Hello,

We fit out farmhouse kitchens and need a free-standing kitchen hutch: one piece of furniture with cupboards, drawers and a worktop. We expect to sell about 60 a year, each made to order. It is a mid-priced product. It should look like country furniture, deep red and glossy, with tidy ends because both can be seen.

It stands against a solid masonry wall with a skirting board up to 20 mm thick. It may take up 1,750 mm of wall, 2,050 mm of height and 550 mm of depth, handles included. Four people carry it in, so it should weigh no more than 150 kg empty. Kitchens are steamy and the floor gets mopped.

What it has to hold:
- Dry food, in a store at least 1,000 mm tall inside, with shelves that can be moved, all locked by one key.
- Crockery, in view but shielded from splashes.
- A small microwave oven, 450 wide, 260 high and 350 mm deep, up to 20 kg, in an open place.
- Cutlery, in drawers that carry 5 kg each and pull out at least 240 mm.
- Pans, 40 kg of them on one shelf. Any other shelf takes 20 kg. No shelf may sag more than 2 mm.

The worktop should be 800 to 1,000 mm above the floor with at least 250 mm clear above it. It carries 30 kg, and people will put hot pans and wet things on it.

Every door must open at least 100 degrees. People lean on handles, so allow 50 N downwards on any of them. Children pull on doors too: the hutch must not tip when someone pulls forwards with 200 N at 1,600 mm above the floor.

Please tell us where you have had to compromise.

Kind regards

# The design

**What decides the design**

Three demands pull against each other: a food store 1,000 mm tall behind one lock, a worktop with free space above it, and 2,050 mm of height. The loads are modest but spread over wide boards: 400 N of pans, 300 N on the worktop, 200 N under the oven. The worst handle load is 50 N on the smallest door, whose hinges sit closest together. At 60 a year, dedicated tools don't pay, so everything made in the shop must come from saw, router and drilling jig.

**A tall column beside the worktop**

The familiar layout runs the worktop across the full width, with cupboards above and below. It can't hold the food store. Even with the worktop at 800 mm and the full height used, 2,050 − 800 − 250 leaves 1,000 mm before any board is counted, and there is less below.

So the left column runs from floor to top, with the locked store below and a glazed cupboard above. The store is 1,164 mm high inside, and its door opening 1,132 mm. To its right are one wide pan cupboard with three doors, three drawers, the worktop, then the oven niche with two small glazed doors over it and a taller glazed cupboard beside it.

Two cases side by side would be easier to carry, but need a second full-height partition and show a seam down the front. One case is 1,520 mm wide, or 1,570 mm over its top and foot bands.

**Wide boards that don't move or sag**

Solid pine 394 mm deep would swell and shrink by some 4 mm between damp and dry seasons, and split where it is glued front and back. Wide parts are therefore plywood: 18 mm for boards, 12 mm for end panels, 6 mm for the back. Narrow parts are pine.

Held only at its ends, the 1,010 mm pan shelf would sag 5FL³/384EI = 4.0 mm under 400 N, taking 7,000 MPa for plywood. That fails. Its front edge is therefore dowelled to the two stiles between the doors, and its rear edge glued and nailed to the back. The free front length falls to 355 mm, and the sag to about 0.2 mm. The worktop's deck is held in the same way through its front rail, which also protects the grout from flexing.

The back is in two sheets because the case is wider than a 1,220 mm board; the seam lies on the partition. Glued all round, it keeps the case square.

**Ends and feet**

A 20 mm pine frame planted on each end panel gives a recessed panel and hides the screw heads. Four pine bearers lift the plywood 52 mm off the mopped floor. Pine standing in the wet would soak it up, so bearers, frames and plinth all end 5 mm above the floor, on PVC strips 40 mm wide.

**A worktop for hot pans**

Laminate or lacquered wood would scorch. Glazed ceramic tiles, 300 × 200 mm, lie on the plywood deck, their top 908 mm above the floor. They also cover the 20 mm pine front rail, which would scorch if it finished flush with them. Two rows 200 mm deep would fall 8 mm short of the 414 mm to be covered, so the tiles lie lengthwise from the front, with a row cut to 108 mm behind. Their front edge is rounded, as a sharp one would chip. Joints are 3 mm, with elastic sealant against the wood at the sides and back.

**Doors and their hinges**

Inset doors need fitting to each opening. These lie over the frame by 15 mm at the sides and at least 10 mm at top and bottom, which hides small errors. Each is one 18 mm plywood slab. An arch in a jointed pine frame would have weak short grain at the ends of its curve, and a crown only 20 mm deep on the small doors. The router cuts arch and rebate in one piece.

A small door's hinges are 66 mm apart and its handle is 291 mm from the pins. 50 N × 291 / 66 = 220 N on the upper hinge. With an 8.5 mm lever on the 2 × 40 mm steel crank, that is 220 × 8.5 / 26.7 = 70 MPa, against 235 at yield. One hinge alone would have only its own screws to resist that turning, so even these doors get two.

The food store has a bought cam lock. A quarter turn puts the last 13 mm of its tongue behind the stile.

**Drawers**

Wooden runners would give a wider box but bind in steam. Bought 400 mm roller slides need 13 mm a side, so each 300 mm opening takes a 274 mm box. Travel is 275 mm to the stop. Tilting the front up lifts the drawer out.

**Loose shelves**

Five shelves lie on steel pins in holes 64 mm apart. They are longer than the door openings, so each is tilted 30 degrees to come out.

**Holding it to the wall**

With its centre of mass about 0.2 m behind the front foot, an estimated 133 kg hutch tips at 133 × 9.81 × 0.2 / 1.6 = 163 N. That is below 200 N, so wall brackets are essential. Ignoring the hutch's own weight, two brackets share 200 × 1,600 / 1,825 = 175 N. Through the hinges of an open outer door the pull acts 750 mm off centre, and the nearer bracket takes 175 × (1/2 + 750 / 480) = 361 N. At 25 mm above the hutch's top that gives 361 × 25 / 13.3 = 680 MPa in its 2 × 20 mm steel, against 235 at yield, so the brackets must be made 4 mm thick, which brings it down to 170 MPa. Their slots let them reach back 25 mm over the skirting.

**How the pieces are made**

- Posts, rails and stiles: planed pine, crosscut, and bored in a jig where dowels or screws enter. Each keeps one plain section; those of the face frame are joined by 8 mm dowels in 20 mm stock.
- Boards and panels: panel saw, in stock thicknesses, with pilot holes for edge screws.
- Doors, the scalloped valance and the hole in the back: router. Inside corners keep the cutter's radius; rebate corners are relieved so that panes stay rectangular.
- Drawer boxes: pine, tongued, housed and grooved, with plywood bottoms.
- Top and foot bands: planed pine, mitred on the saw.
- Bought: slides, hinges, handles, catches, lock, pins, glass, tiles, plastic strip, brackets and fasteners.

**Order of assembly**

1. Glue and screw the boards to the partition, then add end panels, bearers and end frames.
2. Dowel the face frame together flat and glue it on. Add the slide bearers, back and bands.
3. Glue up the drawer boxes. Sand, stain red and spray with clear gloss lacquer. Glue the plastic strips underneath.
4. Stand the hutch in its place, with the hole in its back round the socket. Trace the socket's cable with a detector before drilling, then screw the brackets to the hutch's top and the wall. Lay, grout and seal the tiles; set the loose shelves.
5. Glaze the doors, fit their hardware, mount the drawers and hang the doors.

**Check against the brief**

- Look: met; red gloss, with both ends framed alike.
- Width, height, depth: met; 1,570, 1,840 with brackets, and 477 mm with handles, or 497 mm from the wall behind a 20 mm skirting.
- Mass: 133 kg estimated; to be weighed.
- Worktop height and clearance: met; 908 mm, and 294 mm under the valance's lowest point.
- 30 kg on the worktop: met by calculation; its deck is held like the pan shelf and carries less.
- Hot and wet worktop: tiles suit it, and cover the front rail too. Heat on the adhesive is to be tested.
- Food store: met; 1,132 mm through the door, movable shelves, one key.
- Crockery: met for splashes. Doors have no seal, so dust can enter the 2.5 mm gap. Ordinary glass, broken by a slammed door, would cut, so the panes are 4 mm toughened glass. Those of the small doors, 226 × 115 mm, may be too small for some toughening furnaces; 4 mm polycarbonate fits the same rebates.
- Oven: it fits the 620 × 313 mm opening, 414 mm deep. Whether the 53 mm above it is enough ventilation must be checked against the oven maker's instructions. A child could pull it down by a cord that came out at the front, so the back has a 140 mm hole round a single wall socket, whose 86 mm square plate measures 122 mm over its corners. The hole lies in the 170 mm left beside the oven, where the plug can be reached; spare cord goes in the 64 mm behind it. The socket's middle must be 1,352 mm above the floor and 532 mm in from the hutch's right end. Where there is none, an electrician has to fit it first. Its cable should come from below: the right-hand bracket's screw enters the wall 473 mm above the socket's middle and only 13 mm to one side, where it could hit a live cable coming down. If the cable does come down, that bracket must go 100 mm further left.
- Drawer travel: met; 275 mm. The 5 kg load is well inside the slides' 25 kg rating.
- Sag: met by calculation; loose shelves up to 0.15 mm, pan shelf about 0.2 mm, and the niche floor under 1 mm with the shelves above it loaded too.
- Door opening: met; 123 degrees at worst, where a base door meets its neighbour's handle.
- 50 N on a handle: the hinge steel holds; the screws' grip in pine and plywood, and the slides of a fully open drawer, are to be tested.
- Tipping: missed without brackets. With them it is not met until they are 4 mm thick; then the grip in the wall, the screws' hold along the slots and the brackets' bending are to be tested.
- Mopped floor: the plywood is 52 mm clear of it, and the pine frames, bearers and plinth 5 mm, on their plastic strips. To be tested.
- Steam: not shown; a moisture-resistant grade of plywood has yet to be specified, and its lacquered edges tried in steam.
- Mid price: not costed; materials, bought parts and shop hours must be priced before release.

design.py (build123d, millimetres) builds the pieces and their assembly, and ends with product, the parts list, where each made piece names the folder of its shop programs. Part 1 of 2:

FILE: design.py
"""Kitchen hutch in red lacquered pine and plywood: eight doors, three drawers, a niche and a tiled counter."""
from collections import defaultdict, namedtuple
from math import ceil, sqrt
from build123d import *

# Case: x from its left face, y from the front of its frame
W, D, H = 1520, 420, 1800
BAND_T, PLINTH_H, CROWN_H, EASE = 25, 45, 50, 3  # edges drawn sharp are broken by sanding
STRIP_W, STRIP_T = 40, 5  # plastic strips between the pine and the floor
STILE_W, RAIL_H, FRAME_T = 55, 70, 20
PLY, PANEL_T, THIN, PLAY = 18, 12, 6, 0.5  # boards and doors; end panels; back and drawer bottoms
POST_T = FRAME_T + PANEL_T  # a front post covers the edges of an end panel and of the frame that is planted on it
LEFT, PANTRY, NICHE, RIGHT, BACK = POST_T, 478, 1098, W - POST_T, D - THIN
FLOOR, COUNTER, MIDDLE, CEILING, HEAD = RAIL_H, 900, 1252, 1600, H - RAIL_H  # top faces of the boards; HEAD is the underside of the top rail
BASE_SHELF, BEARER_H = 370, FLOOR - PLY
SOCKET_HOLE, SOCKET_X, SOCKET_Z = 140, NICHE - 85, MIDDLE + 100  # in the back, round a wall socket beside the oven
DRAWER_SILL, DRAWER_RAIL_H, COUNTER_RAIL_H, NICHE_RAIL_H, VALANCE_H = 705, 55, 47, 35, 50
SCALLOPS = [(0, 5), (35, 0), (140, 25), (280, 0), (350, 19), (450, 0)]  # crests and hollows: from the middle, rise
TILE_L, TILE_W, TILE_T, GROUT = 300, 200, 8, 3  # the thickness takes in the bed of adhesive
WIDE, BOARD_D = RIGHT - PANTRY, BACK - FRAME_T
BAY = (WIDE - 2 * STILE_W) / 3
BAYS = [PANTRY + n * (BAY + STILE_W) for n in range(3)]
SMALL_BAY = (NICHE - PANTRY - STILE_W) / 2
TILE_CUT, TILE_REAR = WIDE - 4 * TILE_W - 6 * GROUT, BACK - TILE_L - 2 * GROUT  # the tiles cover the counter rail too

# Dowels go 2 d into the side of one piece and 3 d into the end of the other
FRAME_DOWEL, BOARD_DOWEL, GLUE_ROOM = 8, 6, 1
DOWEL_EDGE, DOWEL_ROWS = 12, (FRAME_T + 100, BACK - 100)
SCREW_ROWS, NAIL_PITCH = (FRAME_T + 25, FRAME_T + BOARD_D / 2, BACK - 25), 150

# Loose shelves lie on pins in rows of holes, and are tilted out past the stiles
PIN_D, PIN_HOLE, PIN_IN, PIN_PITCH, PIN_ROWS = 5, 4.9, 8, 64, (FRAME_T + 37, BACK - 37)
LOW_PINS, HIGH_PINS = [312 + n * PIN_PITCH for n in range(12)], [1425 + n * PIN_PITCH for n in range(3)]
COLLAR_D, COLLAR_T, SHELF_D, SHELF_PLAY, SHELF_TILT = 7, 1, 380, 1.5, 30

# Doors
OVERLAY, END_OVERLAY, DOOR_GAP = 15, 10, 2.5
FACE = -DOOR_GAP - PLY
PANTRY_TOP, BASE_DOOR_H = 1216, 600
TALL_HINGE, BASE_HINGE, HIGH_HINGE, PULL_BELOW, PULL_ABOVE = 150, 115, 85, 95, 105  # from a door's upper or lower edge
SMALL_HINGE = 42
SWING_FREE, SWING_TO_DOOR, SWING_TO_PULL = 172, 124, 123  # until a door meets its own hinge, the next door, the next door's pull
CORNER_R = 3.5  # inside corners of windows, and the reliefs in the corners of their rebates
GLASS_REBATE, GLASS_T, GLASS_PLAY, BEAD, SETTING_L = 8, 4, 1.5, 7, 30
Window = namedtuple("Window", "sill spring top chord")
ARCH_LEFT, ARCH_RIGHT, ARCH_SMALL = Window(50, 340, 445, 240), Window(50, 340, 445, 225), Window(28, 80, 130, None)
WINDOW_MARGIN, HAUNCH_R = 50, 30

# Hardware
HINGE_L, HINGE_T, KNUCKLE_R, KNUCKLE_L, PIVOT, WING_EDGE = 54, 2, 4, 30, (-6.5, -10), -14.5
LEAF_W, LEAF_L, LEAF_EYE = 20, 40, 16
WING_SCREWS, LEAF_SCREWS = [(-8, -21), (-8, 21)], [(12, -14), (12, 14)]  # x from the door's edge, z
CATCH_W, CATCH_L, CATCH_EAR, CATCH_SLOT, CATCH_SCREWS = 13, 28, 2, 4, (-18.5, 18.5)
BRACKET_L, BRACKET_H, BRACKET_W, BRACKET_T, BRACKET_X = 90, 40, 20, 2, 240  # wall brackets, from the hutch's middle
BRACKET_SCREWS, BRACKET_REACH, WALL_SCREW_Z, WALL_PLUG = (30, 50), 25, 25, (6, 30)  # the slot lets a bracket reach over a skirting board
PULL, SMALL_PULL = (156, 96), (104, 64)  # length, standard hole centres
PULL_D, PULL_POST_D, PULL_OUT, PULL_EDGE, M4, M4_CLEAR, M4_DEPTH = 12, 8, 30, 28, 4, 4.5, 10
LOCK_EDGE, LOCK_Z, LOCK_D, LOCK_FLATS, LOCK_L = 40, 1010, 19, 16, 30  # standard cam lock M19 x 1, 16 across flats
LOCK_HEAD, PLUG_D = 3, 12
NUT_T, SQUARE, TONGUE_W, TONGUE_L, TONGUE_T, WASHER_T, LOCK_TURN = 4, 7, 19, 38, 3, 0.9, 90
TONGUE_CRANK, END_PLAY = 12, 0.3  # the crank takes the tongue behind the stile; tongue to the barrel
KEY_L, KEY_IN, KEY_T, BLADE_W, KEY_EYE, RING_R, RING_WIRE = 40, 20, 2, 7, 5, 8, 1.2
Screw = namedtuple("Screw", "piece d length pilot")
SMALL_SCREW, LONG_SCREW = Screw("Hardware screw", 3, 16, 2), Screw("Wood screw", 4, 30, 2.8)
CASE_SCREW, END_SCREW = Screw("Case screw", 4, 40, 3), Screw("Track screw", 3, 25, 2)  # into a board's edge; through an end panel into its frame
PAN_SCREWS = {"Door pull screw": 25, "Drawer pull screw": 40, "Tongue screw": 8}  # M4
NAIL, BRAD = (1.6, 25), (1, 15)

# Drawers: x from the middle of the box, y from its front, z from its underside
DRAWER_OUT, TRAVEL, FRONT_H = 30, 275, 170
SLIDE_GAP, SLIDE_L, SLIDE_T, SETBACK = 13, 400, 1.5, 2  # standard 400 bottom-mount roller slide: 12.5 to 13.5 a side
TRACK_W, TRACK_H, TRACK_ENTRY, TRACK_SCREWS, RUNNER_SCREWS = 9, 25, 55, (35, 387), (100, 300)
ROLLER_D, ROLLER_Y, REAR_ROLLER_D, REAR_ROLLER_Y, STOP_H, DRAWER_TILT = 16, 11, 24, 387, 3, 1.5
BOX_W, BOX_H, BOX_T, BOX_LIFT = BAY - 2 * SLIDE_GAP, 120, 15, 3
HOUSING, TENON, GROOVE_Z, FRONT_SCREWS = 6, 6, 16, (-100, 100)
HOUSING_W, GROOVE_W = TENON + 0.2, THIN + PLAY
HOUSINGS = (BOX_T - TENON, SLIDE_L - BOX_T + TENON - HOUSING_W)
END_L = BOX_W - 2 * (BOX_T - HOUSING)
FRONT_Z = -END_OVERLAY - BOX_LIFT
PULL_Z = FRONT_Z + FRONT_H / 2

# Each door: hinged edge, hand (1 hinged on the left), lower edge, size, heights of hinges and pull, its two uprights, its swing
Door = namedtuple("Door", "name piece x hand z w h hinges pull hung_on shuts_on swing window", defaults=[None])
LOW_Z, HIGH_Z, SMALL_Z = FLOOR - END_OVERLAY, MIDDLE - END_OVERLAY, CEILING - END_OVERLAY
TALL_H, HIGH_H, SMALL_H = PANTRY_TOP - LOW_Z, HEAD + END_OVERLAY - HIGH_Z, HEAD + END_OVERLAY - SMALL_Z
LEFT_W, RIGHT_W = PANTRY - STILE_W - LEFT + 2 * OVERLAY, RIGHT - NICHE - STILE_W + 2 * OVERLAY
BASE_W, SMALL_W = BAY + 2 * OVERLAY, SMALL_BAY + 2 * OVERLAY
TALL = (LOW_Z, LEFT_W, TALL_H, (TALL_HINGE, TALL_H / 2, TALL_H - TALL_HINGE), TALL_H - PULL_BELOW)
BASE = (LOW_Z, BASE_W, BASE_DOOR_H, (BASE_HINGE, BASE_DOOR_H - BASE_HINGE), BASE_DOOR_H - PULL_BELOW)
SMALL = (SMALL_Z, SMALL_W, SMALL_H, (SMALL_HINGE, SMALL_H - SMALL_HINGE), SMALL_H / 2)
HIGH = (HIGH_H, (HIGH_HINGE, HIGH_H - HIGH_HINGE), PULL_ABOVE)
DOORS = [
    PANTRY_DOOR := Door("pantry door", "Pantry door", LEFT - OVERLAY, 1, *TALL, "Front post left-1", "Pantry stile-1", SWING_FREE),
    BASE_LEFT := Door("base door 1", "Base door left", PANTRY - OVERLAY, 1, *BASE, "Pantry stile-1", "Base stile left-1", SWING_TO_DOOR),
    BASE_RIGHT := Door("base door 2", "Base door right", BAYS[1] + BAY + OVERLAY, -1, *BASE, "Base stile right-1", "Base stile left-1", SWING_TO_PULL),
    Door("base door 3", "Base door right", RIGHT + OVERLAY, -1, *BASE, "Front post right-1", "Base stile right-1", SWING_FREE),
    GLAZED_LEFT := Door("glazed door left", "Glazed door left", LEFT - OVERLAY, 1, HIGH_Z, LEFT_W, *HIGH, "Front post left-1", "Pantry stile-1", SWING_FREE, ARCH_LEFT),
    GLAZED_RIGHT := Door("glazed door right", "Glazed door right", RIGHT + OVERLAY, -1, HIGH_Z, RIGHT_W, *HIGH, "Front post right-1", "Niche stile-1", SWING_FREE, ARCH_RIGHT),
    SMALL_LEFT := Door("small door left", "Small door left", PANTRY - OVERLAY, 1, *SMALL, "Pantry stile-1", "Muntin-1", SWING_TO_DOOR, ARCH_SMALL),
    SMALL_RIGHT := Door("small door right", "Small door right", NICHE + OVERLAY, -1, *SMALL, "Niche stile-1", "Muntin-1", SWING_TO_DOOR, ARCH_SMALL)]

# ---------------------------------------------------------------- where the pieces stand, and what fastens them
X, Y, Z = Vector(1, 0, 0), Vector(0, 1, 0), Vector(0, 0, 1)
PLACES, HOLES, SINKS, DOWELS, SCREWS, JOINS = defaultdict(list), defaultdict(list), defaultdict(list), [], [], []


def put(piece, *places):
    """Sets copies of a piece in the hutch and gives their names."""
    first = len(PLACES[piece]) + 1
    PLACES[piece] += places
    return [f"{piece}-{first + n}" for n in range(len(places))]


def aim(point, way):
    """The place of a fastener that is driven this way."""
    return Location(Plane(point, z_dir=-way))


def glue(copy, *others):
    JOINS.extend([copy, other, "glue"] for other in others if [copy, other, "glue"] not in JOINS)


def dowel(side, end, way, d, points):
    """A glued dowel joint; way points from the side of one piece into the end of the other."""
    for point in points:
        pin, = put(f"Dowel {d}", aim(point, way))
        HOLES[side].append((aim(point, -way), d, 2 * d + GLUE_ROOM))
        HOLES[end].append((aim(point, way), d, 3 * d + GLUE_ROOM))
        DOWELS.append((pin, {side, end}))
        glue(pin, side, end)
    glue(side, end)


def screw(size, into, places):
    """Wood screws, with their pilot holes in the copies that they enter."""
    for copy in into:
        HOLES[copy] += [(place, size.pilot, size.length + PLAY) for place in places]
    return put(size.piece, *places)


def screw_on(side, end, way, points, size=CASE_SCREW):
    """A glued and screwed joint; way points through the side of one piece into the end of the other."""
    places = [aim(point, way) for point in points]
    SINKS[side].append((size, places))
    SCREWS.append((screw(size, [end], places), {side, end}, way))
    glue(side, end)


def stations(start, width):
    """Two dowels across a rail or stile, one if it is narrow."""
    return (start + DOWEL_EDGE, start + width - DOWEL_EDGE) if width > NICHE_RAIL_H else (start + width / 2,)


def rail(piece, x0, x1, top, height, left, right):
    copy, = put(piece, Pos(x0, 0, top - height))
    for side, x, way in (left, x0, X), (right, x1, -X):
        dowel(side, copy, way, FRAME_DOWEL, [(x, FRAME_T / 2, z) for z in stations(top - height, height)])
    return copy


def stile(piece, x0, z0, z1, below, above):
    copy, = put(piece, Pos(x0, 0, z0))
    for side, z, way in (below, z0, Z), (above, z1, -Z):
        dowel(side, copy, way, FRAME_DOWEL, [(x, FRAME_T / 2, z) for x in stations(x0, STILE_W)])
    return copy


def board(piece, x0, x1, top, left, right):
    """A level board, screwed through the uprights at its ends; on an end panel the frame hides the two heads."""
    copy, = put(piece, Pos(x0, FRAME_T, top - PLY))
    for side, x, way in (left, x0, X), (right, x1, -X):
        if side:
            through, rows = (PANEL_T, SCREW_ROWS[::2]) if side in panels else (PLY, SCREW_ROWS)
            screw_on(side, copy, way, [(x - way.X * through, y, top - PLY / 2) for y in rows])
    return copy


def loose_shelves(piece, x0, x1, left, right, holes, levels, hand):
    """Rows of holes in two uprights, and shelves on pins at some of them; hand is 1 if the stile stands at the right."""
    walls, steps = ((left, x0, X), (right, x1, -X)), []
    for side, x, way in walls:
        HOLES[side] += [(aim((x, y, z), -way), PIN_HOLE, PIN_IN) for y in PIN_ROWS for z in holes]
    for z in levels:
        copy, = put(piece, Pos((x0 + x1) / 2, BACK - SHELF_PLAY, z + PIN_D / 2))
        for side, x, way in walls:
            pins = put("Shelf pin", *[aim((x, y, z), -way) for y in PIN_ROWS])
            JOINS.extend(join for pin in pins for join in ([pin, side, "press"], [copy, pin, "rests"]))
            steps.append({"put": pins, "path": [way * 80, -Y * D]})
        edge = ((x0 if hand > 0 else x1) + hand * SHELF_PLAY, 0, z + PIN_D / 2 + PLY)
        steps.append({"put": [copy], "turn": {"at": edge, "axis": -Y * hand, "angle": SHELF_TILT}, "path": [-Y * (D + 20)]})
    return steps


def nail_row(start, end):
    """Evenly spaced places for nails along an edge behind the back, given by its ends (x, z)."""
    a, b = (Vector(x, D, z) for x, z in (start, end))
    count = ceil((b - a).length / NAIL_PITCH)
    return [aim(a + (b - a) * (n + 0.5) / count, -Y) for n in range(count)]


def step(copies, way, travel=60):
    return {"put": list(copies), "from": way, "travel": travel}


def members(steps):
    return [copy for s in steps for copy in (members(s["steps"]) if "group" in s else s["put"]) if copy[0] != "@"]


def glue_up(name, first, *moves):
    """A group: each move drives its dowels into what is there, brings copies or a group, and screws them on."""
    steps = [step([first], Z)]
    for new, way, travel in moves:
        group = [new] if "group" in new else []
        coming, there = set(members(group) or new), set(members(steps))
        pins = [pin for pin, pair in DOWELS if pair & coming and pair & there]
        steps += [step(pins, way, travel)] * bool(pins) + group + [step(["@" + new["group"]] if group else new, way, travel)]
        steps += [step(screws, -driven) for screws, pair, driven in SCREWS if pair & coming and pair & there]
    return {"group": name, "steps": steps}


def end_frame(side, panel, x):
    """Plain strips planted on an end panel: two uprights, and two rails between them."""
    uprights = put(f"End stile {side}", Pos(x, FRAME_T, STRIP_T)) + put(f"Rear post {side}", Pos(x, D - STILE_W, STRIP_T))
    rails = put("End rail", Pos(x, STILE_W, STRIP_T), Pos(x, STILE_W, HEAD))
    glue(panel, *uprights, *rails)
    return uprights + rails


# Carcase: the boards are glued and screwed on one at a time, and bearers keep the plywood off the floor
SEAM = PANTRY - PLY / 2
panels = put("End panel left", Pos(FRAME_T, FRAME_T, BEARER_H)) + put("End panel right", Pos(RIGHT, FRAME_T, BEARER_H))
partition, = put("Partition", Pos(PANTRY - PLY, FRAME_T, FLOOR))
divider, = put("Divider", Pos(NICHE, FRAME_T, MIDDLE))
floor, top_board = board("Floor board", LEFT, RIGHT, FLOOR, *panels), board("Top board", LEFT, RIGHT, H, *panels)
shelf, deck = [board("Wide board", PANTRY, RIGHT, z, partition, panels[1]) for z in (BASE_SHELF, COUNTER)]
niche_floor = board("Niche floor", PANTRY, RIGHT, MIDDLE, partition, panels[1])
ceiling = board("Niche ceiling", PANTRY, NICHE, CEILING, partition, divider)
pantry_board = board("Pantry board", LEFT, PANTRY - PLY, MIDDLE, panels[0], None)
dowel(partition, pantry_board, -X, BOARD_DOWEL, [(PANTRY - PLY, y, MIDDLE - PLY / 2) for y in DOWEL_ROWS])
for upright, x, below, z in (partition, SEAM, floor, FLOOR), (divider, NICHE + PLY / 2, niche_floor, MIDDLE):
    screw_on(below, upright, Z, [(x, y, z - PLY) for y in SCREW_ROWS])
    screw_on(top_board, upright, -Z, [(x, y, H) for y in SCREW_ROWS])
BASE_BEARERS = (FRAME_T + STILE_W / 2, SEAM, PANTRY + WIDE / 2, W - FRAME_T - STILE_W / 2)
base_bearers = put("Base bearer", *[Pos(x - STILE_W / 2, FRAME_T, STRIP_T) for x in BASE_BEARERS])
for copy, x in zip(base_bearers, BASE_BEARERS):
    dowel(floor, copy, -Z, BOARD_DOWEL, [(x, y, BEARER_H) for y in DOWEL_ROWS])
left_end, right_end = end_frame("left", panels[0], 0), end_frame("right", panels[1], W - FRAME_T)
shelving = [*loose_shelves("Pantry shelf", LEFT, PANTRY - PLY, panels[0], partition, LOW_PINS, LOW_PINS[2::4], 1),
            *loose_shelves("Pantry shelf", LEFT, PANTRY - PLY, panels[0], partition, HIGH_PINS, HIGH_PINS[1:2], 1),
            *loose_shelves("Short shelf", NICHE + PLY, RIGHT, divider, panels[1], HIGH_PINS, HIGH_PINS[1:2], -1)]

# Face frame: dowelled together flat on the bench, then glued to the carcase
left_post, right_post = put("Front post left", Pos(0, 0, STRIP_T)) + put("Front post right", Pos(RIGHT, 0, STRIP_T))
bottom_rail = rail("Bottom rail", LEFT, RIGHT, FLOOR, RAIL_H - STRIP_T, left_post, right_post)
top_rail = rail("Top rail", LEFT, RIGHT, H, RAIL_H, left_post, right_post)
pantry_stile = stile("Pantry stile", PANTRY - STILE_W, FLOOR, HEAD, bottom_rail, top_rail)
pantry_rail = rail("Pantry rail", LEFT, PANTRY - STILE_W, MIDDLE, VALANCE_H, left_post, pantry_stile)
valance = rail("Valance", PANTRY, RIGHT, MIDDLE, VALANCE_H, pantry_stile, right_post)
niche_stile = stile("Niche stile", NICHE, MIDDLE, HEAD, valance, top_rail)
niche_rail = rail("Niche rail", PANTRY, NICHE, CEILING, NICHE_RAIL_H, pantry_stile, niche_stile)
muntin = stile("Muntin", PANTRY + SMALL_BAY, CEILING, HEAD, niche_rail, top_rail)
counter_rail = rail("Counter rail", PANTRY, RIGHT, COUNTER, COUNTER_RAIL_H, pantry_stile, right_post)
base_stiles = [stile(f"Base stile {side}", x + BAY, FLOOR, COUNTER - COUNTER_RAIL_H, bottom_rail, counter_rail) for side, x in zip(("left", "right"), BAYS)]
uprights = [pantry_stile, *base_stiles, right_post]
drawer_rails = [rail("Drawer rail", x, x + BAY, DRAWER_SILL, DRAWER_RAIL_H, *uprights[n:n + 2]) for n, x in enumerate(BAYS)]
for copy, top, sides in (floor, FLOOR, [bottom_rail] * 2), (shelf, BASE_SHELF, base_stiles), (deck, COUNTER, [counter_rail] * 2):
    for side, x in zip(sides, BAYS):  # the frame carries the wide boards' front edges
        dowel(side, copy, Y, BOARD_DOWEL, [(x + BAY + STILE_W / 2, FRAME_T, top - PLY / 2)])
for copies in ((left_post, panels[0], left_end[0]), (right_post, panels[1], right_end[0]), (top_rail, top_board, partition), (pantry_stile, partition),
               (pantry_rail, pantry_board), (valance, niche_floor), (niche_stile, divider), (niche_rail, ceiling)):
    glue(*copies)

# Back, glued and nailed between the rear posts, and the bearers between it and the base stiles
BACK_EDGE = FRAME_T + PLAY
backs = put("Back left", Pos(BACK_EDGE, BACK, BEARER_H)) + put("Back right", Pos(SEAM, BACK, BEARER_H))
glue(backs[0], panels[0], partition, floor, pantry_board, top_board)
glue(backs[1], panels[1], partition, divider, floor, shelf, deck, niche_floor, top_board, ceiling)
HOLES[backs[1]].append((aim((SOCKET_X, D, SOCKET_Z), -Y), SOCKET_HOLE, 2 * THIN))
NAILED_UPRIGHTS = (LEFT - PANEL_T / 2, SEAM - PLY / 4, SEAM + PLY / 4, RIGHT + PANEL_T / 2)
NAILED_BOARDS = [(LEFT, PANTRY - PLY, z) for z in (FLOOR, MIDDLE, H)] + [(PANTRY, RIGHT, z) for z in (FLOOR, BASE_SHELF, COUNTER, MIDDLE, H)]
nails = put("Nail", *[place for x in NAILED_UPRIGHTS for place in nail_row((x, FLOOR), (x, H - PLY))],
            *[place for x0, x1, z in NAILED_BOARDS for place in nail_row((x0, z - PLY / 2), (x1, z - PLY / 2))])
bearers = put("Slide bearer", *[Pos(x + BAY, FRAME_T, DRAWER_SILL) for x in BAYS[:2]])
for copy, upright, x in zip(bearers, base_stiles, BAYS):
    points = [(x + BAY + STILE_W / 2, z) for z in stations(DRAWER_SILL, BEARER_H)]
    dowel(upright, copy, Y, BOARD_DOWEL, [(x, FRAME_T, z) for x, z in points])
    screw_on(backs[1], copy, -Y, [(x, D, z) for x, z in points], LONG_SCREW)

# Plinth and crown
bands = []
for band, z, long_rail, n in ("Plinth", STRIP_T + PLINTH_H / 2, bottom_rail, 2), ("Crown", H - CROWN_H / 2, top_rail, 3):
    front, left, right = put(f"{band} front", Pos(W / 2, 0, z)) + put(f"{band} side", Pos(0, 0, z), Pos(W, 0, z) * Rot(0, 180, 0))
    glue(front, long_rail, left, right)
    glue(left, left_post, *left_end[:2], left_end[n])
    glue(right, right_post, *right_end[:2], right_end[n])
    bands += [step([front], -Y), step([left], -X), step([right], X)]

# Plastic strips keep the face frame, end frames, bearers and plinth off the mopped floor
front_strip, = put("Front strip", Pos(W / 2, 0, 0))

foot_strips = put("Foot strip", *[Pos(x, FRAME_T, 0) for x in (0, *BASE_BEARERS, W)])
glue(front_strip, bottom_rail, left_post, right_post)
for foot_strip, copies in zip(foot_strips, [left_end[:3], *[[copy] for copy in base_bearers], right_end[:3]]):
    glue(foot_strip, *copies)

# Screwed to plugs in the wall, two brackets keep the hutch from tipping when its doors and loaded drawers are all out
BRACKET_SPOTS = [Pos(W / 2 + k * BRACKET_X, D, H) for k in (-1, 1)]
brackets = put("Wall bracket", *BRACKET_SPOTS)
bracket_screws = screw(SMALL_SCREW, [top_board], [spot * aim((0, -y, BRACKET_T), -Z) for spot in BRACKET_SPOTS for y in BRACKET_SCREWS])
wall_plugs = put("Wall plug", *[spot * aim((0, 0, WALL_SCREW_Z), Y) for spot in BRACKET_SPOTS])
wall_screws = put("Wall screw", *[spot * aim((0, -BRACKET_T, WALL_SCREW_Z), Y) for spot in BRACKET_SPOTS])

# Counter: whole tiles at the front left, over the rail, grout between them, and a seam of elastic sealant against the wood at the sides and back
TILES = {"Tile": (TILE_W, TILE_L), "Cut tile": (TILE_CUT, TILE_L), "Rear tile": (TILE_W, TILE_REAR), "Corner tile": (TILE_CUT, TILE_REAR)}
TILE_SPOTS = [(whole if n < 4 else cut, Pos(GROUT + n * (TILE_W + GROUT), row * (TILE_L + GROUT), 0))
              for row, (whole, cut) in enumerate((("Tile", "Cut tile"), ("Rear tile", "Corner tile"))) for n in range(5)]
counter = Pos(PANTRY, 0, COUNTER)
tiles = [put(piece, counter * spot)[0] for piece, spot in TILE_SPOTS]
grout, sealant = put("Grout", counter), put("Sealant", counter)
glue(deck, *tiles, *grout, *sealant)
glue(counter_rail, *tiles[:5])


def rebate_size(door):
    return door.w - 2 * (WINDOW_MARGIN - GLASS_REBATE), door.window.top - door.window.sill + 2 * GLASS_REBATE

def rebate_middle(door):
    return door.hand * door.w / 2, (door.window.sill + door.window.top) / 2


def pull_of(door):
    return SMALL_PULL if door.h == SMALL_H else PULL


def glaze(door, slab):
    """The pane stands on two setting blocks, bedded in clear silicone, behind four pinned beads."""
    (w, h), (x, z) = rebate_size(door), rebate_middle(door)
    at = Pos(door.x + x, -DOOR_GAP - BEAD, door.z + z)
    size, height = ("small", "small") if door.h == SMALL_H else (door.piece.split()[-1], "large")
    blocks, pane = put("Setting block", *[at * Pos(k * w / 4, 0, -h / 2) for k in (-1, 1)]), put(f"Pane {size}", at)
    glue(slab, *blocks, *pane)
    steps = [step(blocks, Y, 20), step(pane, Y, 20)]
    for piece, turn, reach, length in [(f"Level bead {size}", a, h, w) for a in (0, 180)] + [(f"Upright bead {height}", a, w, h) for a in (90, 270)]:
        place = at * Rot(0, turn, 0) * Pos(0, BEAD / 2, reach / 2 - BEAD)
        brads = put("Brad", *[place * aim((k * length / 4, 0, 0), Z) for k in (-1, 1)])
        steps += [step(put(piece, place), Y, 20), step(brads, -Z.rotate(Axis.Y, turn), 20)]
    return steps


def hang(door):
    """Screws on a door's catch, fits the door with its hardware and hangs it."""
    def at(x, z, y=0):
        return Pos(door.x + door.hand * x, y, door.z + z) * Rot(0, 90 - 90 * door.hand, 0)
    slab, = put(door.piece, Pos(door.x, 0, door.z))
    hinges, catch_at, pull_at = [at(0, z) for z in door.hinges], at(door.w - OVERLAY, door.pull), at(door.w - PULL_EDGE, door.pull, FACE)
    wings, leaves = put("Hinge wing", *hinges), put("Hinge leaf", *hinges)
    catch, plate = put("Catch", catch_at), put("Catch plate", catch_at)
    fitting = [step([slab], Y), *(glaze(door, slab) if door.window else []),
               step(put("Pull" if pull_of(door) == PULL else "Small pull", pull_at), -Y),
               step(put("Door pull screw", *[pull_at * aim((0, PLY, k * pull_of(door)[1] / 2), -Y) for k in (-1, 1)]), Y),
               step(wings + leaves + plate, Y),
               step(screw(SMALL_SCREW, [slab], [h * aim((x, HINGE_T - DOOR_GAP, z), -Y) for h in hinges for x, z in LEAF_SCREWS] + [catch_at * aim((-CATCH_W / 2, 0, 0), -Y)]), Y)]
    steps = [step(catch, -Y), step(screw(SMALL_SCREW, [door.shuts_on], [catch_at * aim((-CATCH_EAR, FRAME_T / 2, z), X) for z in CATCH_SCREWS]), -X * door.hand, 30),
             {"group": door.name, "steps": fitting}, step(["@" + door.name], -Y, 80),
             step(screw(SMALL_SCREW, [door.hung_on], [h * aim((x, -HINGE_T, z), Y) for h in hinges for x, z in WING_SCREWS]), -Y)]
    return {"body": [c for c in members(fitting) if c not in wings], "fitting": fitting, "steps": steps, "catch": catch + plate, "slab": slab, "wing": wings[0]}


def drawer(n, walls):
    """A box with tongued and housed corners, with its front, on a pair of roller slides."""
    shut = Pos(BAYS[n] + BAY / 2, 0, DRAWER_SILL + BOX_LIFT)
    at = shut * Pos(0, -DRAWER_OUT, 0)
    about = at * Pos(0, SLIDE_L, 0) * Rot(0, 0, 180)
    sides = put("Drawer side", at * Pos(-BOX_W / 2, 0, 0), about * Pos(-BOX_W / 2, 0, 0))
    head, tail, bottom = put("Drawer head", at), put("Drawer back", about), put("Drawer bottom", at * Pos(0, SLIDE_L / 2, GROOVE_Z))
    front = put("Drawer front", at * Pos(0, 0, PULL_Z))
    for copy in head + tail + bottom:
        glue(copy, *sides)
    box = [step(sides[:1], Z), step(head + tail, X, 20), step(bottom, X, 300), step(sides[1:], X, 20), step(front, -Y),
           step(screw(LONG_SCREW, front, [at * aim((x, BOX_T, PULL_Z), -Y) for x in FRONT_SCREWS]), Y),
           step(put("Pull", at * Pos(0, -PLY, PULL_Z) * Rot(0, 90, 0)), -Y),
           step(put("Drawer pull screw", *[at * aim((k * PULL[1] / 2, BOX_T, PULL_Z), -Y) for k in (-1, 1)]), Y)]
    steps = []
    for side, hand, wall, box_side in zip(("left", "right"), (1, -1), walls, sides):
        track_at, runner_at = shut * Pos(-hand * BAY / 2, SETBACK, 0), at * Pos(-hand * BAY / 2, 0, 0)
        fixings = screw(END_SCREW if panels[1] in wall else SMALL_SCREW, wall, [track_at * aim((hand * SLIDE_T, y, TRACK_H / 2), -X * hand) for y in TRACK_SCREWS])
        steps += [step(put(f"Slide track {side}", track_at), -Y, D + 20), {"put": fixings, "path": [X * hand * 40, -Y * D]}]
        box += [step(put(f"Slide runner {side}", runner_at), -Z),
                step(screw(SMALL_SCREW, [box_side], [runner_at * aim((hand * (SLIDE_GAP + BOX_T / 2), y, -SLIDE_T), Z) for y in RUNNER_SCREWS]), -Z)]
    # With its front tilted up, the drawer's stops pass over the tracks' rollers, and its own rollers lift out behind these
    roller = (at * Pos(0, REAR_ROLLER_Y, REAR_ROLLER_D / 2)).position
    to_entry = roller.Y - (SETBACK + ROLLER_Y + TRACK_H)
    steps += [{"group": f"drawer {n + 1}", "steps": box},
              {"put": [f"@drawer {n + 1}"], "turn": {"at": roller, "axis": -X, "angle": DRAWER_TILT},
               "path": [Vector(0, -to_entry / 2, TRACK_H - REAR_ROLLER_D - 0.2), -Y * to_entry / 2, Z * ROLLER_D, -Y * 100]}]
    return {"body": members(box), "steps": steps}


doors = {door.name: hang(door) for door in DOORS}
walls = [[partition], bearers[:1], bearers[1:], [panels[1], *right_end[:2]]]
drawers = {f"drawer {n + 1}": drawer(n, walls[n:n + 2]) for n in range(3)}

# Cam lock in the pantry door, unlocked, with a spare key on its ring
lock = Pos(PANTRY_DOOR.x + PANTRY_DOOR.w - LOCK_EDGE, FACE, LOCK_Z)
eye = lock * Pos(0, -LOCK_HEAD - KEY_L + KEY_IN, 0)
HANG = (KEY_EYE - RING_WIRE) / 2 - 0.1
barrel, nut, plug, tongue = [put(piece, lock)[0] for piece in ("Lock barrel", "Lock nut", "Lock plug", "Lock tongue")]
washer = put("Lock washer", lock * aim((0, LOCK_L + TONGUE_T, 0), -Y))
tongue_screw = put("Tongue screw", lock * aim((0, LOCK_L + TONGUE_T + WASHER_T, 0), -Y))
keys = put("Key", eye, eye * Pos(0, 0, -2 * (RING_R + HANG)) * Rot(-90, 0, 0))
ring = put("Key ring", eye * Pos(0, 0, -RING_R - HANG))
doors["pantry door"]["body"] += [barrel, nut]
doors["pantry door"]["fitting"] += [step([barrel, plug], -Y), step([nut], Y), step([tongue], Y), step(washer, Y), step(tongue_screw, Y)]

# ---------------------------------------------------------------- the pieces
MIN, MID, MAX = Align.MIN, Align.CENTER, Align.MAX


def bore(copy):
    """Bores the piece being built for the dowels, pins and screws that enter or pass through this copy of it."""
    piece, n = copy.rsplit("-", 1)
    home = PLACES[piece][int(n) - 1].inverse()
    for place, d, depth in HOLES[copy]:
        with Locations(home * place):
            Hole(d / 2, depth)
    for size, places in SINKS[copy]:
        countersink(size, [home * place for place in places], PLY)


def countersink(size, places, depth):
    with Locations(places):
        CounterSinkHole(size.d / 2 + 0.25, size.d + 0.1, depth, counter_sink_angle=90)


def block(x, y, z, align):
    with BuildPart() as part:
        Box(x, y, z, align=align)
    return part.part


def plank(piece, x, y, z):
    with BuildPart() as part:
        Box(x, y, z, align=MIN)
        bore(piece + "-1")
    return part.part


def make_front_post_left(): return plank("Front post left", POST_T, FRAME_T, H - STRIP_T)
def make_front_post_right(): return plank("Front post right", POST_T, FRAME_T, H - STRIP_T)
def make_end_stile_left(): return plank("End stile left", FRAME_T, STILE_W - FRAME_T, H - STRIP_T)
def make_end_stile_right(): return plank("End stile right", FRAME_T, STILE_W - FRAME_T, H - STRIP_T)
def make_rear_post_left(): return plank("Rear post left", FRAME_T, STILE_W, H - STRIP_T)
def make_rear_post_right(): return plank("Rear post right", FRAME_T, STILE_W, H - STRIP_T)
def make_end_rail(): return plank("End rail", FRAME_T, D - 2 * STILE_W, RAIL_H)
def make_end_panel_left(): return plank("End panel left", PANEL_T, BOARD_D, H - BEARER_H)
def make_end_panel_right(): return plank("End panel right", PANEL_T, BOARD_D, H - BEARER_H)
def make_partition(): return plank("Partition", PLY, BOARD_D, H - PLY - FLOOR)
def make_divider(): return plank("Divider", PLY, BOARD_D, H - PLY - MIDDLE)
def make_floor_board(): return plank("Floor board", RIGHT - LEFT, BOARD_D, PLY)
def make_pantry_board(): return plank("Pantry board", PANTRY - PLY - LEFT, BOARD_D, PLY)
def make_wide_board(): return plank("Wide board", WIDE, BOARD_D, PLY)
def make_niche_floor(): return plank("Niche floor", WIDE, BOARD_D, PLY)
def make_top_board(): return plank("Top board", RIGHT - LEFT, BOARD_D, PLY)
def make_niche_ceiling(): return plank("Niche ceiling", NICHE - PANTRY, BOARD_D, PLY)
def make_pantry_shelf(): return block(PANTRY - PLY - LEFT - 2 * SHELF_PLAY, SHELF_D, PLY, (MID, MAX, MIN))
def make_short_shelf(): return block(RIGHT - NICHE - PLY - 2 * SHELF_PLAY, SHELF_D, PLY, (MID, MAX, MIN))
def make_bottom_rail(): return plank("Bottom rail", RIGHT - LEFT, FRAME_T, RAIL_H - STRIP_T)
def make_top_rail(): return plank("Top rail", RIGHT - LEFT, FRAME_T, RAIL_H)
def make_pantry_rail(): return plank("Pantry rail", PANTRY - STILE_W - LEFT, FRAME_T, VALANCE_H)
def make_niche_rail(): return plank("Niche rail", NICHE - PANTRY, FRAME_T, NICHE_RAIL_H)
def make_counter_rail(): return plank("Counter rail", WIDE, FRAME_T, COUNTER_RAIL_H)
def make_drawer_rail(): return plank("Drawer rail", BAY, FRAME_T, DRAWER_RAIL_H)
def make_pantry_stile(): return plank("Pantry stile", STILE_W, FRAME_T, HEAD - FLOOR)
def make_niche_stile(): return plank("Niche stile", STILE_W, FRAME_T, HEAD - MIDDLE)
def make_muntin(): return plank("Muntin", STILE_W, FRAME_T, HEAD - CEILING)
def make_base_stile_left(): return plank("Base stile left", STILE_W, FRAME_T, COUNTER - COUNTER_RAIL_H - FLOOR)
def make_base_stile_right(): return plank("Base stile right", STILE_W, FRAME_T, COUNTER - COUNTER_RAIL_H - FLOOR)
def make_slide_bearer(): return plank("Slide bearer", STILE_W, BOARD_D, BEARER_H)
def make_base_bearer(): return plank("Base bearer", STILE_W, BOARD_D, BEARER_H - STRIP_T)
def make_back_left(): return plank("Back left", SEAM - BACK_EDGE, THIN, H - BEARER_H)
def make_back_right(): return plank("Back right", W - BACK_EDGE - SEAM, THIN, H - BEARER_H)


def make_valance():
    """Each wave of the lower edge is two equal tangent arcs."""
    with BuildPart() as part:
        with BuildSketch(Plane.XZ.shift_origin((WIDE / 2, 0, 0))):
            with BuildLine():
                for a, b in zip(SCALLOPS, SCALLOPS[1:]):
                    turn = (Vector(a) + Vector(b)) / 2
                    TangentArc(a, turn, tangent=(1, 0))
                    TangentArc(b, turn, tangent=(-1, 0))
                Polyline(SCALLOPS[-1], (WIDE / 2, 0), (WIDE / 2, VALANCE_H), (0, VALANCE_H), SCALLOPS[0])
            make_face()
        extrude(amount=FRAME_T, dir=Y)
        mirror(about=Plane.YZ.offset(WIDE / 2))
        bore("Valance-1")
    return part.part


def band_front(height):
    """Plinth and crown are planed stock with four eased edges, mitred at the corners."""
    with BuildPart() as part:
        Box(W + 2 * BAND_T, BAND_T, height, align=(MID, MAX, MID))
        fillet(part.edges().filter_by(Axis.X), EASE)
        for hand in 1, -1:
            split(bisect_by=Plane((hand * W / 2, 0, 0), z_dir=(-hand, -1, 0)))
    return part.part


def band_side(height):
    with BuildPart() as part:
        with Locations((0, D, 0)):
            Box(BAND_T, D + BAND_T, height, align=(MAX, MAX, MID))
        fillet(part.edges().filter_by(Axis.Y), EASE)
        split(bisect_by=Plane((0, 0, 0), z_dir=(-1, 1, 0)))
    return part.part


def make_plinth_front(): return band_front(PLINTH_H)
def make_plinth_side(): return band_side(PLINTH_H)
def make_crown_front(): return band_front(CROWN_H)
def make_crown_side(): return band_side(CROWN_H)


def window(door):
    """The arched opening, about the door's middle line; the large ones have shoulders."""
    sill, spring, top, chord = door.window
    half = door.w / 2 - WINDOW_MARGIN
    foot = chord / 2 if chord else half
    with BuildSketch() as opening:
        with BuildLine():
            ThreePointArc((-foot, spring), (0, top), (foot, spring))
            Line((-foot, spring), (foot, spring))
        make_face()
        with Locations((0, sill)):
            Rectangle(2 * half, spring - sill, align=(MID, MIN))
        corners = [v for v in opening.vertices() if abs(v.X) > half - PLAY]
        fillet([v for v in corners if v.Y > sill + PLAY], CORNER_R if chord else HAUNCH_R)
        fillet(opening.vertices().group_by(Axis.Y)[0], CORNER_R)
    return opening.sketch


def door_slab(door):
    back = Plane.XZ.offset(DOOR_GAP)
    with BuildPart() as part:
        with BuildSketch(back):
            Rectangle(door.w, door.h, align=(MIN if door.hand > 0 else MAX, MIN))
        extrude(amount=PLY)
        fillet(part.edges().group_by(Axis.Y)[0], EASE)
        if door.window:
            with BuildSketch(back):
                with Locations((door.hand * door.w / 2, 0)):
                    add(window(door))
            extrude(amount=PLY, mode=Mode.SUBTRACT)
            with BuildSketch(back):  # rebate for the pane and beads, relieved for the pane's square corners
                with Locations(rebate_middle(door)):
                    Rectangle(*rebate_size(door))
                    with GridLocations(*[side - CORNER_R * sqrt(2) + PLAY for side in rebate_size(door)], 2, 2):
                        Circle(CORNER_R)
            extrude(amount=GLASS_T + BEAD, mode=Mode.SUBTRACT)
        if door is PANTRY_DOOR:
            with BuildSketch(back) as hole:
                with Locations((door.w - LOCK_EDGE, LOCK_Z - door.z)):
                    Circle((LOCK_D + PLAY) / 2)
                    Rectangle(LOCK_FLATS + PLAY, 2 * LOCK_D, mode=Mode.INTERSECT)
                fillet(hole.vertices(), CORNER_R)
            extrude(amount=PLY, mode=Mode.SUBTRACT)
        with Locations([aim((door.hand * (door.w - PULL_EDGE), -DOOR_GAP, door.pull + k * pull_of(door)[1] / 2), -Y) for k in (-1, 1)]):
            Hole(M4_CLEAR / 2)
        bore(door.piece + "-1")
    return part.part


def make_pantry_door(): return door_slab(PANTRY_DOOR)
def make_base_door_left(): return door_slab(BASE_LEFT)
def make_base_door_right(): return door_slab(BASE_RIGHT)
def make_glazed_door_left(): return door_slab(GLAZED_LEFT)
def make_glazed_door_right(): return door_slab(GLAZED_RIGHT)
def make_small_door_left(): return door_slab(SMALL_LEFT)
def make_small_door_right(): return door_slab(SMALL_RIGHT)


def bead(length): return block(length - 2 * PLAY, BEAD, BEAD, (MID, MID, MIN))

def make_level_bead_left(): return bead(rebate_size(GLAZED_LEFT)[0])
def make_level_bead_right(): return bead(rebate_size(GLAZED_RIGHT)[0])
def make_level_bead_small(): return bead(rebate_size(SMALL_LEFT)[0])
def make_upright_bead_large(): return bead(rebate_size(GLAZED_LEFT)[1] - 2 * BEAD)
def make_upright_bead_small(): return bead(rebate_size(SMALL_LEFT)[1] - 2 * BEAD)


def make_drawer_front():
    with BuildPart() as part:
        Box(BASE_W, PLY, FRONT_H, align=(MID, MAX, MID))
        fillet(part.edges().group_by(Axis.Y)[0], EASE)
        with Locations([aim((k * PULL[1] / 2, 0, 0), -Y) for k in (-1, 1)]):
            Hole(M4_CLEAR / 2)
        bore("Drawer front-1")
    return part.part


def make_drawer_side():
    with BuildPart() as part:
        Box(BOX_T, SLIDE_L, BOX_H, align=MIN)
        with Locations([(BOX_T, y, 0) for y in HOUSINGS]):  # housings for the ends' tongues
            Box(HOUSING, HOUSING_W, BOX_H, align=(MAX, MIN, MIN), mode=Mode.SUBTRACT)
        with Locations((BOX_T, 0, GROOVE_Z)):  # groove for the bottom
            Box(HOUSING, SLIDE_L, GROOVE_W, align=(MAX, MIN, MIN), mode=Mode.SUBTRACT)
        bore("Drawer side-1")
    return part.part


def make_drawer_back():
    with BuildPart() as part:
        Box(END_L, BOX_T, BOX_H, align=(MID, MIN, MIN))
        with GridLocations(END_L - HOUSING, 0, 2, 1):  # rebates that leave a tongue at each end
            Box(HOUSING, BOX_T - TENON, BOX_H, align=(MID, MIN, MIN), mode=Mode.SUBTRACT)
        with Locations((0, BOX_T, GROOVE_Z)):  # groove for the bottom
            Box(END_L, HOUSING, GROOVE_W, align=(MID, MAX, MIN), mode=Mode.SUBTRACT)
    return part.part

def make_drawer_head():
    """The box's front end: as its back, with holes for the screws of the front and the pull."""
    with BuildPart() as part:
        add(make_drawer_back())
        countersink(LONG_SCREW, [aim((x, BOX_T, PULL_Z), -Y) for x in FRONT_SCREWS], BOX_T)
        with Locations([aim((k * PULL[1] / 2, BOX_T, PULL_Z), -Y) for k in (-1, 1)]):
            Hole(M4_CLEAR / 2)
    return part.part


def make_drawer_bottom(): return block(END_L - 2 * PLAY, SLIDE_L - 2 * (BOX_T - HOUSING + PLAY), THIN, (MID, MID, MIN))


# ---------------------------------------------------------------- bought parts
def round_front(part):
    """Rounds the upper front edge of what lies on the counter."""
    fillet(part.edges().group_by(Axis.Y)[0].group_by(Axis.Z)[-1], EASE)


def make_tile(piece):
    with BuildPart() as part:
        Box(*TILES[piece], TILE_T, align=MIN)
        if TILES[piece][1] == TILE_L:  # the front row
            round_front(part)
    return part.part


def make_foot_strip(): return block(STRIP_W, BOARD_D, STRIP_T, (MID, MIN, MIN))
def make_front_strip(): return block(W + STRIP_W, STRIP_W, STRIP_T, (MID, MID, MIN))
def make_pane(w, h): return block(w - 2 * GLASS_PLAY, GLASS_T, h - 2 * GLASS_PLAY, (MID, MAX, MID))
def make_setting_block(): return block(SETTING_L, GLASS_T, GLASS_PLAY, (MID, MAX, MIN))


def make_grout():
    with BuildPart() as part:
        with BuildSketch():
            with Locations((GROUT, 0)):
                Rectangle(WIDE - 2 * GROUT, BACK - GROUT, align=MIN)
            for piece, spot in TILE_SPOTS:
                with Locations(spot):
                    Rectangle(*TILES[piece], align=MIN, mode=Mode.SUBTRACT)
        extrude(amount=TILE_T - PLAY)
        round_front(part)
    return part.part


def make_sealant():
    with BuildPart() as part:
        with BuildSketch():
            Rectangle(WIDE, BACK, align=MIN)
            with Locations((GROUT, 0)):
                Rectangle(WIDE - 2 * GROUT, BACK - GROUT, align=MIN, mode=Mode.SUBTRACT)
        extrude(amount=TILE_T)
        round_front(part)
    return part.part


def make_pull(length, centres):
    with BuildPart() as part:
        with Locations((0, -PULL_OUT, 0)):
            Cylinder(PULL_D / 2, length)
        chamfer(part.edges().filter_by(GeomType.CIRCLE), 0.8)
        with Locations([aim((0, 0, k * centres / 2), -Y) for k in (-1, 1)]):
            Cylinder(PULL_POST_D / 2, PULL_OUT, align=(MID, MID, MAX))
            Hole(M4 / 2, M4_DEPTH)
    return part.part


def make_hinge_wing():
    """Screwed to the face of the frame beside the door; it carries the pin."""
    with BuildPart() as part:
        with BuildSketch(Plane.XZ):
            with Locations((WING_EDGE, 0)):
                RectangleRounded(12, HINGE_L, 4, align=(MIN, MID))
        extrude(amount=HINGE_T)
        with Locations(PIVOT):
            Box(KNUCKLE_R, -PIVOT[1], KNUCKLE_L, align=(MID, MIN, MID))
            Cylinder(KNUCKLE_R, KNUCKLE_L)
            Cylinder(KNUCKLE_R + 0.3, LEAF_EYE + 0.2, mode=Mode.SUBTRACT)
            Cylinder(1.5, KNUCKLE_L)
        countersink(SMALL_SCREW, [aim((x, -HINGE_T, z), Y) for x, z in WING_SCREWS], HINGE_T)
    return part.part


def make_hinge_leaf():
    """Screwed to the back of the door and cranked round its edge at its full length; it stays clear of the frame."""
    back = HINGE_T - DOOR_GAP
    with BuildPart() as part:
        with BuildSketch():
            with Locations(PIVOT):
                Circle(KNUCKLE_R)
                Rectangle(-PIVOT[0], HINGE_T, align=(MIN, MID))
                Circle(1.55, mode=Mode.SUBTRACT)
        extrude(amount=LEAF_EYE / 2, both=True)
        with Locations((0, back, 0)):
            Box(HINGE_T, back - PIVOT[1] + HINGE_T / 2, LEAF_L, align=(MAX, MAX, MID))
            Box(LEAF_W, HINGE_T, LEAF_L, align=(MIN, MAX, MID))
        countersink(SMALL_SCREW, [aim((x, back, z), -Y) for x, z in LEAF_SCREWS], HINGE_T)
    return part.part


def screw_slot(length, depth):
    """The room of a countersunk slot for the hardware screws; it is sunk along +z."""
    with BuildPart() as room:
        for width, amount, taper in (2 * SMALL_SCREW.d + 0.2, 1.35, 45), (SMALL_SCREW.d + 0.5, depth, 0):
            with BuildSketch():
                SlotCenterToCenter(length, width)
            extrude(amount=amount, taper=taper)
    return room.part


def make_catch():
    """Its slots let the magnet be set against the shut door's plate."""
    slot = screw_slot(CATCH_SLOT, CATCH_EAR)
    with BuildPart() as part:
        Box(CATCH_W, FRAME_T - 2, CATCH_L, align=(MAX, MIN, MID))
        with Locations((0, FRAME_T / 2, 0)):
            Box(CATCH_EAR, 14, 46, align=(MAX, MID, MID))
        with Locations([Plane((-CATCH_EAR, FRAME_T / 2, z), x_dir=Y, z_dir=X) for z in CATCH_SCREWS]):
            add(slot, mode=Mode.SUBTRACT)
    return part.part


def make_wall_bracket():
    """An angle on the top, which slides back on its two screws until it meets the wall."""
    near, far = BRACKET_SCREWS[0], BRACKET_SCREWS[1] + BRACKET_REACH
    slot = screw_slot(far - near, BRACKET_T)
    with BuildPart() as part:
        Box(BRACKET_W, BRACKET_L, BRACKET_T, align=(MID, MAX, MIN))
        Box(BRACKET_W, BRACKET_T, BRACKET_H, align=(MID, MAX, MIN))
        with Locations(Plane((0, -(near + far) / 2, BRACKET_T), x_dir=Y, z_dir=-Z)):
            add(slot, mode=Mode.SUBTRACT)
        countersink(CASE_SCREW, [aim((0, -BRACKET_T, WALL_SCREW_Z), Y)], BRACKET_T)
    return part.part


def make_catch_plate():
    with BuildPart() as part:
        with Locations((-CATCH_W / 2, 0, 0)):
            Box(CATCH_W - 1, DOOR_GAP, CATCH_L, align=(MID, MAX, MID))
        countersink(SMALL_SCREW, [aim((-CATCH_W / 2, 0, 0), -Y)], DOOR_GAP)
    return part.part


def make_slide_track(hand):
    """A channel with a roller at its front end; behind this the upper lip is cut away, to let the runner's roller in."""
    with BuildPart() as part:
        with BuildSketch(Plane.XZ):
            with Locations((0, TRACK_H / 2)):
                Rectangle(TRACK_W, TRACK_H + 2 * SLIDE_T, align=(MIN, MID))
            with Locations((SLIDE_T, 0)):
                Rectangle(TRACK_W, TRACK_H, align=MIN, mode=Mode.SUBTRACT)
        extrude(amount=-SLIDE_L)
        with Locations((SLIDE_T, 0, TRACK_H)):
            Box(TRACK_W, TRACK_ENTRY, SLIDE_T, align=MIN, mode=Mode.SUBTRACT)
        with Locations(aim((0, ROLLER_Y, ROLLER_D / 2 - PLAY), X)):
            Cylinder(ROLLER_D / 2, TRACK_W, align=(MID, MID, MAX))
        countersink(SMALL_SCREW, [aim((SLIDE_T, y, TRACK_H / 2), -X) for y in TRACK_SCREWS], SLIDE_T)
    return part.part if hand > 0 else mirror(part.part, Plane.YZ)


def make_slide_runner(hand):
    """Its upper flange rides on the track's roller, its own roller runs in the track, and a lift-over stop ends the travel."""
    edge, web, flange = SLIDE_T + PLAY, SLIDE_GAP - SLIDE_T, ROLLER_D - PLAY
    stop = SETBACK + ROLLER_Y + TRAVEL + sqrt(STOP_H * (ROLLER_D - STOP_H))
    with BuildPart() as part:
        with BuildSketch(Plane.XZ):
            Polygon((web, -SLIDE_T), (SLIDE_GAP + BOX_T, -SLIDE_T), (SLIDE_GAP + BOX_T, 0), (SLIDE_GAP, 0), (SLIDE_GAP, flange + SLIDE_T),
                    (edge, flange + SLIDE_T), (edge, flange), (web, flange), align=None)
        extrude(amount=-SLIDE_L)
        with Locations(aim((web, REAR_ROLLER_Y, REAR_ROLLER_D / 2), -X)):
            Cylinder(REAR_ROLLER_D / 2, web - edge, align=(MID, MID, MAX))
        with Locations((web, stop, flange)):
            Box(web - edge, STOP_H, STOP_H, align=(MAX, MIN, MAX))
        countersink(SMALL_SCREW, [aim((SLIDE_GAP + BOX_T / 2, y, -SLIDE_T), Z) for y in RUNNER_SCREWS], SLIDE_T)
    return part.part if hand > 0 else mirror(part.part, Plane.YZ)


def make_lock_barrel():
    with BuildPart() as part:
        with BuildSketch(Plane.XZ):
            Circle(LOCK_D / 2)
            Rectangle(LOCK_FLATS, LOCK_D, mode=Mode.INTERSECT)
        extrude(amount=END_PLAY - LOCK_L)
        with Locations(aim((0, 0, 0), Y)):
            Cone(11.5, 9.5, LOCK_HEAD, align=(MID, MID, MIN))
            Hole(PLUG_D / 2 + 0.05)
        with Locations(aim((0, -LOCK_HEAD, 0), Y)):
            Hole(PLUG_D / 2 + 1.1, LOCK_HEAD)
    return part.part


def make_lock_plug():
    with BuildPart() as part:
        with Locations(aim((0, 0, 0), Y)):
            Cylinder(PLUG_D / 2 + 1, LOCK_HEAD, align=(MID, MID, MIN))
            Cylinder(PLUG_D / 2, LOCK_L, align=(MID, MID, MAX))
        with Locations((0, LOCK_L, 0)):
            Box(SQUARE, TONGUE_T - END_PLAY, SQUARE, align=(MID, MIN, MID))
        with Locations((0, -LOCK_HEAD, 0)):
            Box(KEY_T + 0.1, KEY_IN, BLADE_W + 0.1, align=(MID, MIN, MID), mode=Mode.SUBTRACT)
        with Locations(aim((0, LOCK_L + TONGUE_T, 0), -Y)):
            Hole(M4 / 2, M4_DEPTH)
    return part.part


def make_lock_nut():
    with BuildPart() as part:
        with BuildSketch(Plane.XZ.offset(-PLY)):
            RegularPolygon(12, 6, major_radius=False, rotation=30)
            Circle(LOCK_D / 2, mode=Mode.SUBTRACT)
        extrude(amount=-NUT_T)
    return part.part


def make_lock_tongue():
    with BuildPart() as part:
        with BuildSketch(Plane.XZ.offset(-LOCK_L)):
            Circle(TONGUE_W / 2)
            Rectangle(TONGUE_W, TONGUE_CRANK, align=(MID, MAX))
            Rectangle(SQUARE + 0.1, SQUARE + 0.1, mode=Mode.SUBTRACT)
        extrude(amount=-TONGUE_T)
        with Locations((0, LOCK_L + TONGUE_CRANK + TONGUE_T, -TONGUE_CRANK)):
            Box(TONGUE_W, TONGUE_CRANK + TONGUE_T, TONGUE_T, align=(MID, MAX, MAX))
            Box(TONGUE_W, TONGUE_T, TONGUE_L - TONGUE_CRANK, align=(MID, MAX, MAX))
    return part.part


def make_key():
    with BuildPart() as part:
        with BuildSketch(Plane.YZ):
            with Locations((5, 0)):
                Circle(10)
            Rectangle(KEY_L, BLADE_W, align=(MIN, MID))
            with Locations([(KEY_L - 4 * n, BLADE_W / 2) for n in range(4)]):
                Rectangle(2, 2, rotation=45, mode=Mode.SUBTRACT)
            Circle(KEY_EYE / 2, mode=Mode.SUBTRACT)
        extrude(amount=KEY_T / 2, both=True)
    return part.part


def make_key_ring():
    with BuildPart() as part:
        Torus(RING_R, RING_WIRE / 2, rotation=(90, 0, 0))
    return part.part


def turned(*outline):
    """A round fastener from its half outline (radius, z)."""
    with BuildPart() as part:
        with BuildSketch(Plane.XZ):
            Polygon(*outline, align=None)
        revolve(axis=Axis.Z)
    return part.part


def make_dowel(d): return turned((0, -3 * d), (d / 2 - 1, -3 * d), (d / 2, 1 - 3 * d), (d / 2, 2 * d - 1), (d / 2 - 1, 2 * d), (0, 2 * d))
def make_wall_plug(d, length): return turned((CASE_SCREW.pilot / 2, -length), (d / 2, -length), (d / 2, 0), (CASE_SCREW.pilot / 2, 0))
def make_nail(d, length): return turned((0, -length), (d / 2, d - length), (d / 2, 0), (d, 0), (d, d / 4), (0, d / 4))
def make_wood_screw(s): return turned((0, -s.length), (s.d / 2, 1.2 * s.d - s.length), (s.d / 2, -s.d / 2), (s.d, 0), (0, 0))
def make_lock_washer(): return turned((2.05, 0), (5.1, 0), (5.1, WASHER_T), (2.05, WASHER_T))
def make_pan_screw(length): return turned((0, -length), (M4 / 2, -length), (M4 / 2, 0), (M4, 0), (M4, 1.4), (2.5, 3.1), (0, 3.1))

def make_shelf_pin():
    """Its collar lies between the upright and the shelf's end, so that it can't work out."""
    with BuildPart() as part:
        Cylinder(PIN_D / 2, 2 * PIN_IN)
        chamfer(part.edges().filter_by(GeomType.CIRCLE), 0.5)
        Cylinder(COLLAR_D / 2, COLLAR_T, align=(MID, MID, MIN))
    return part.part
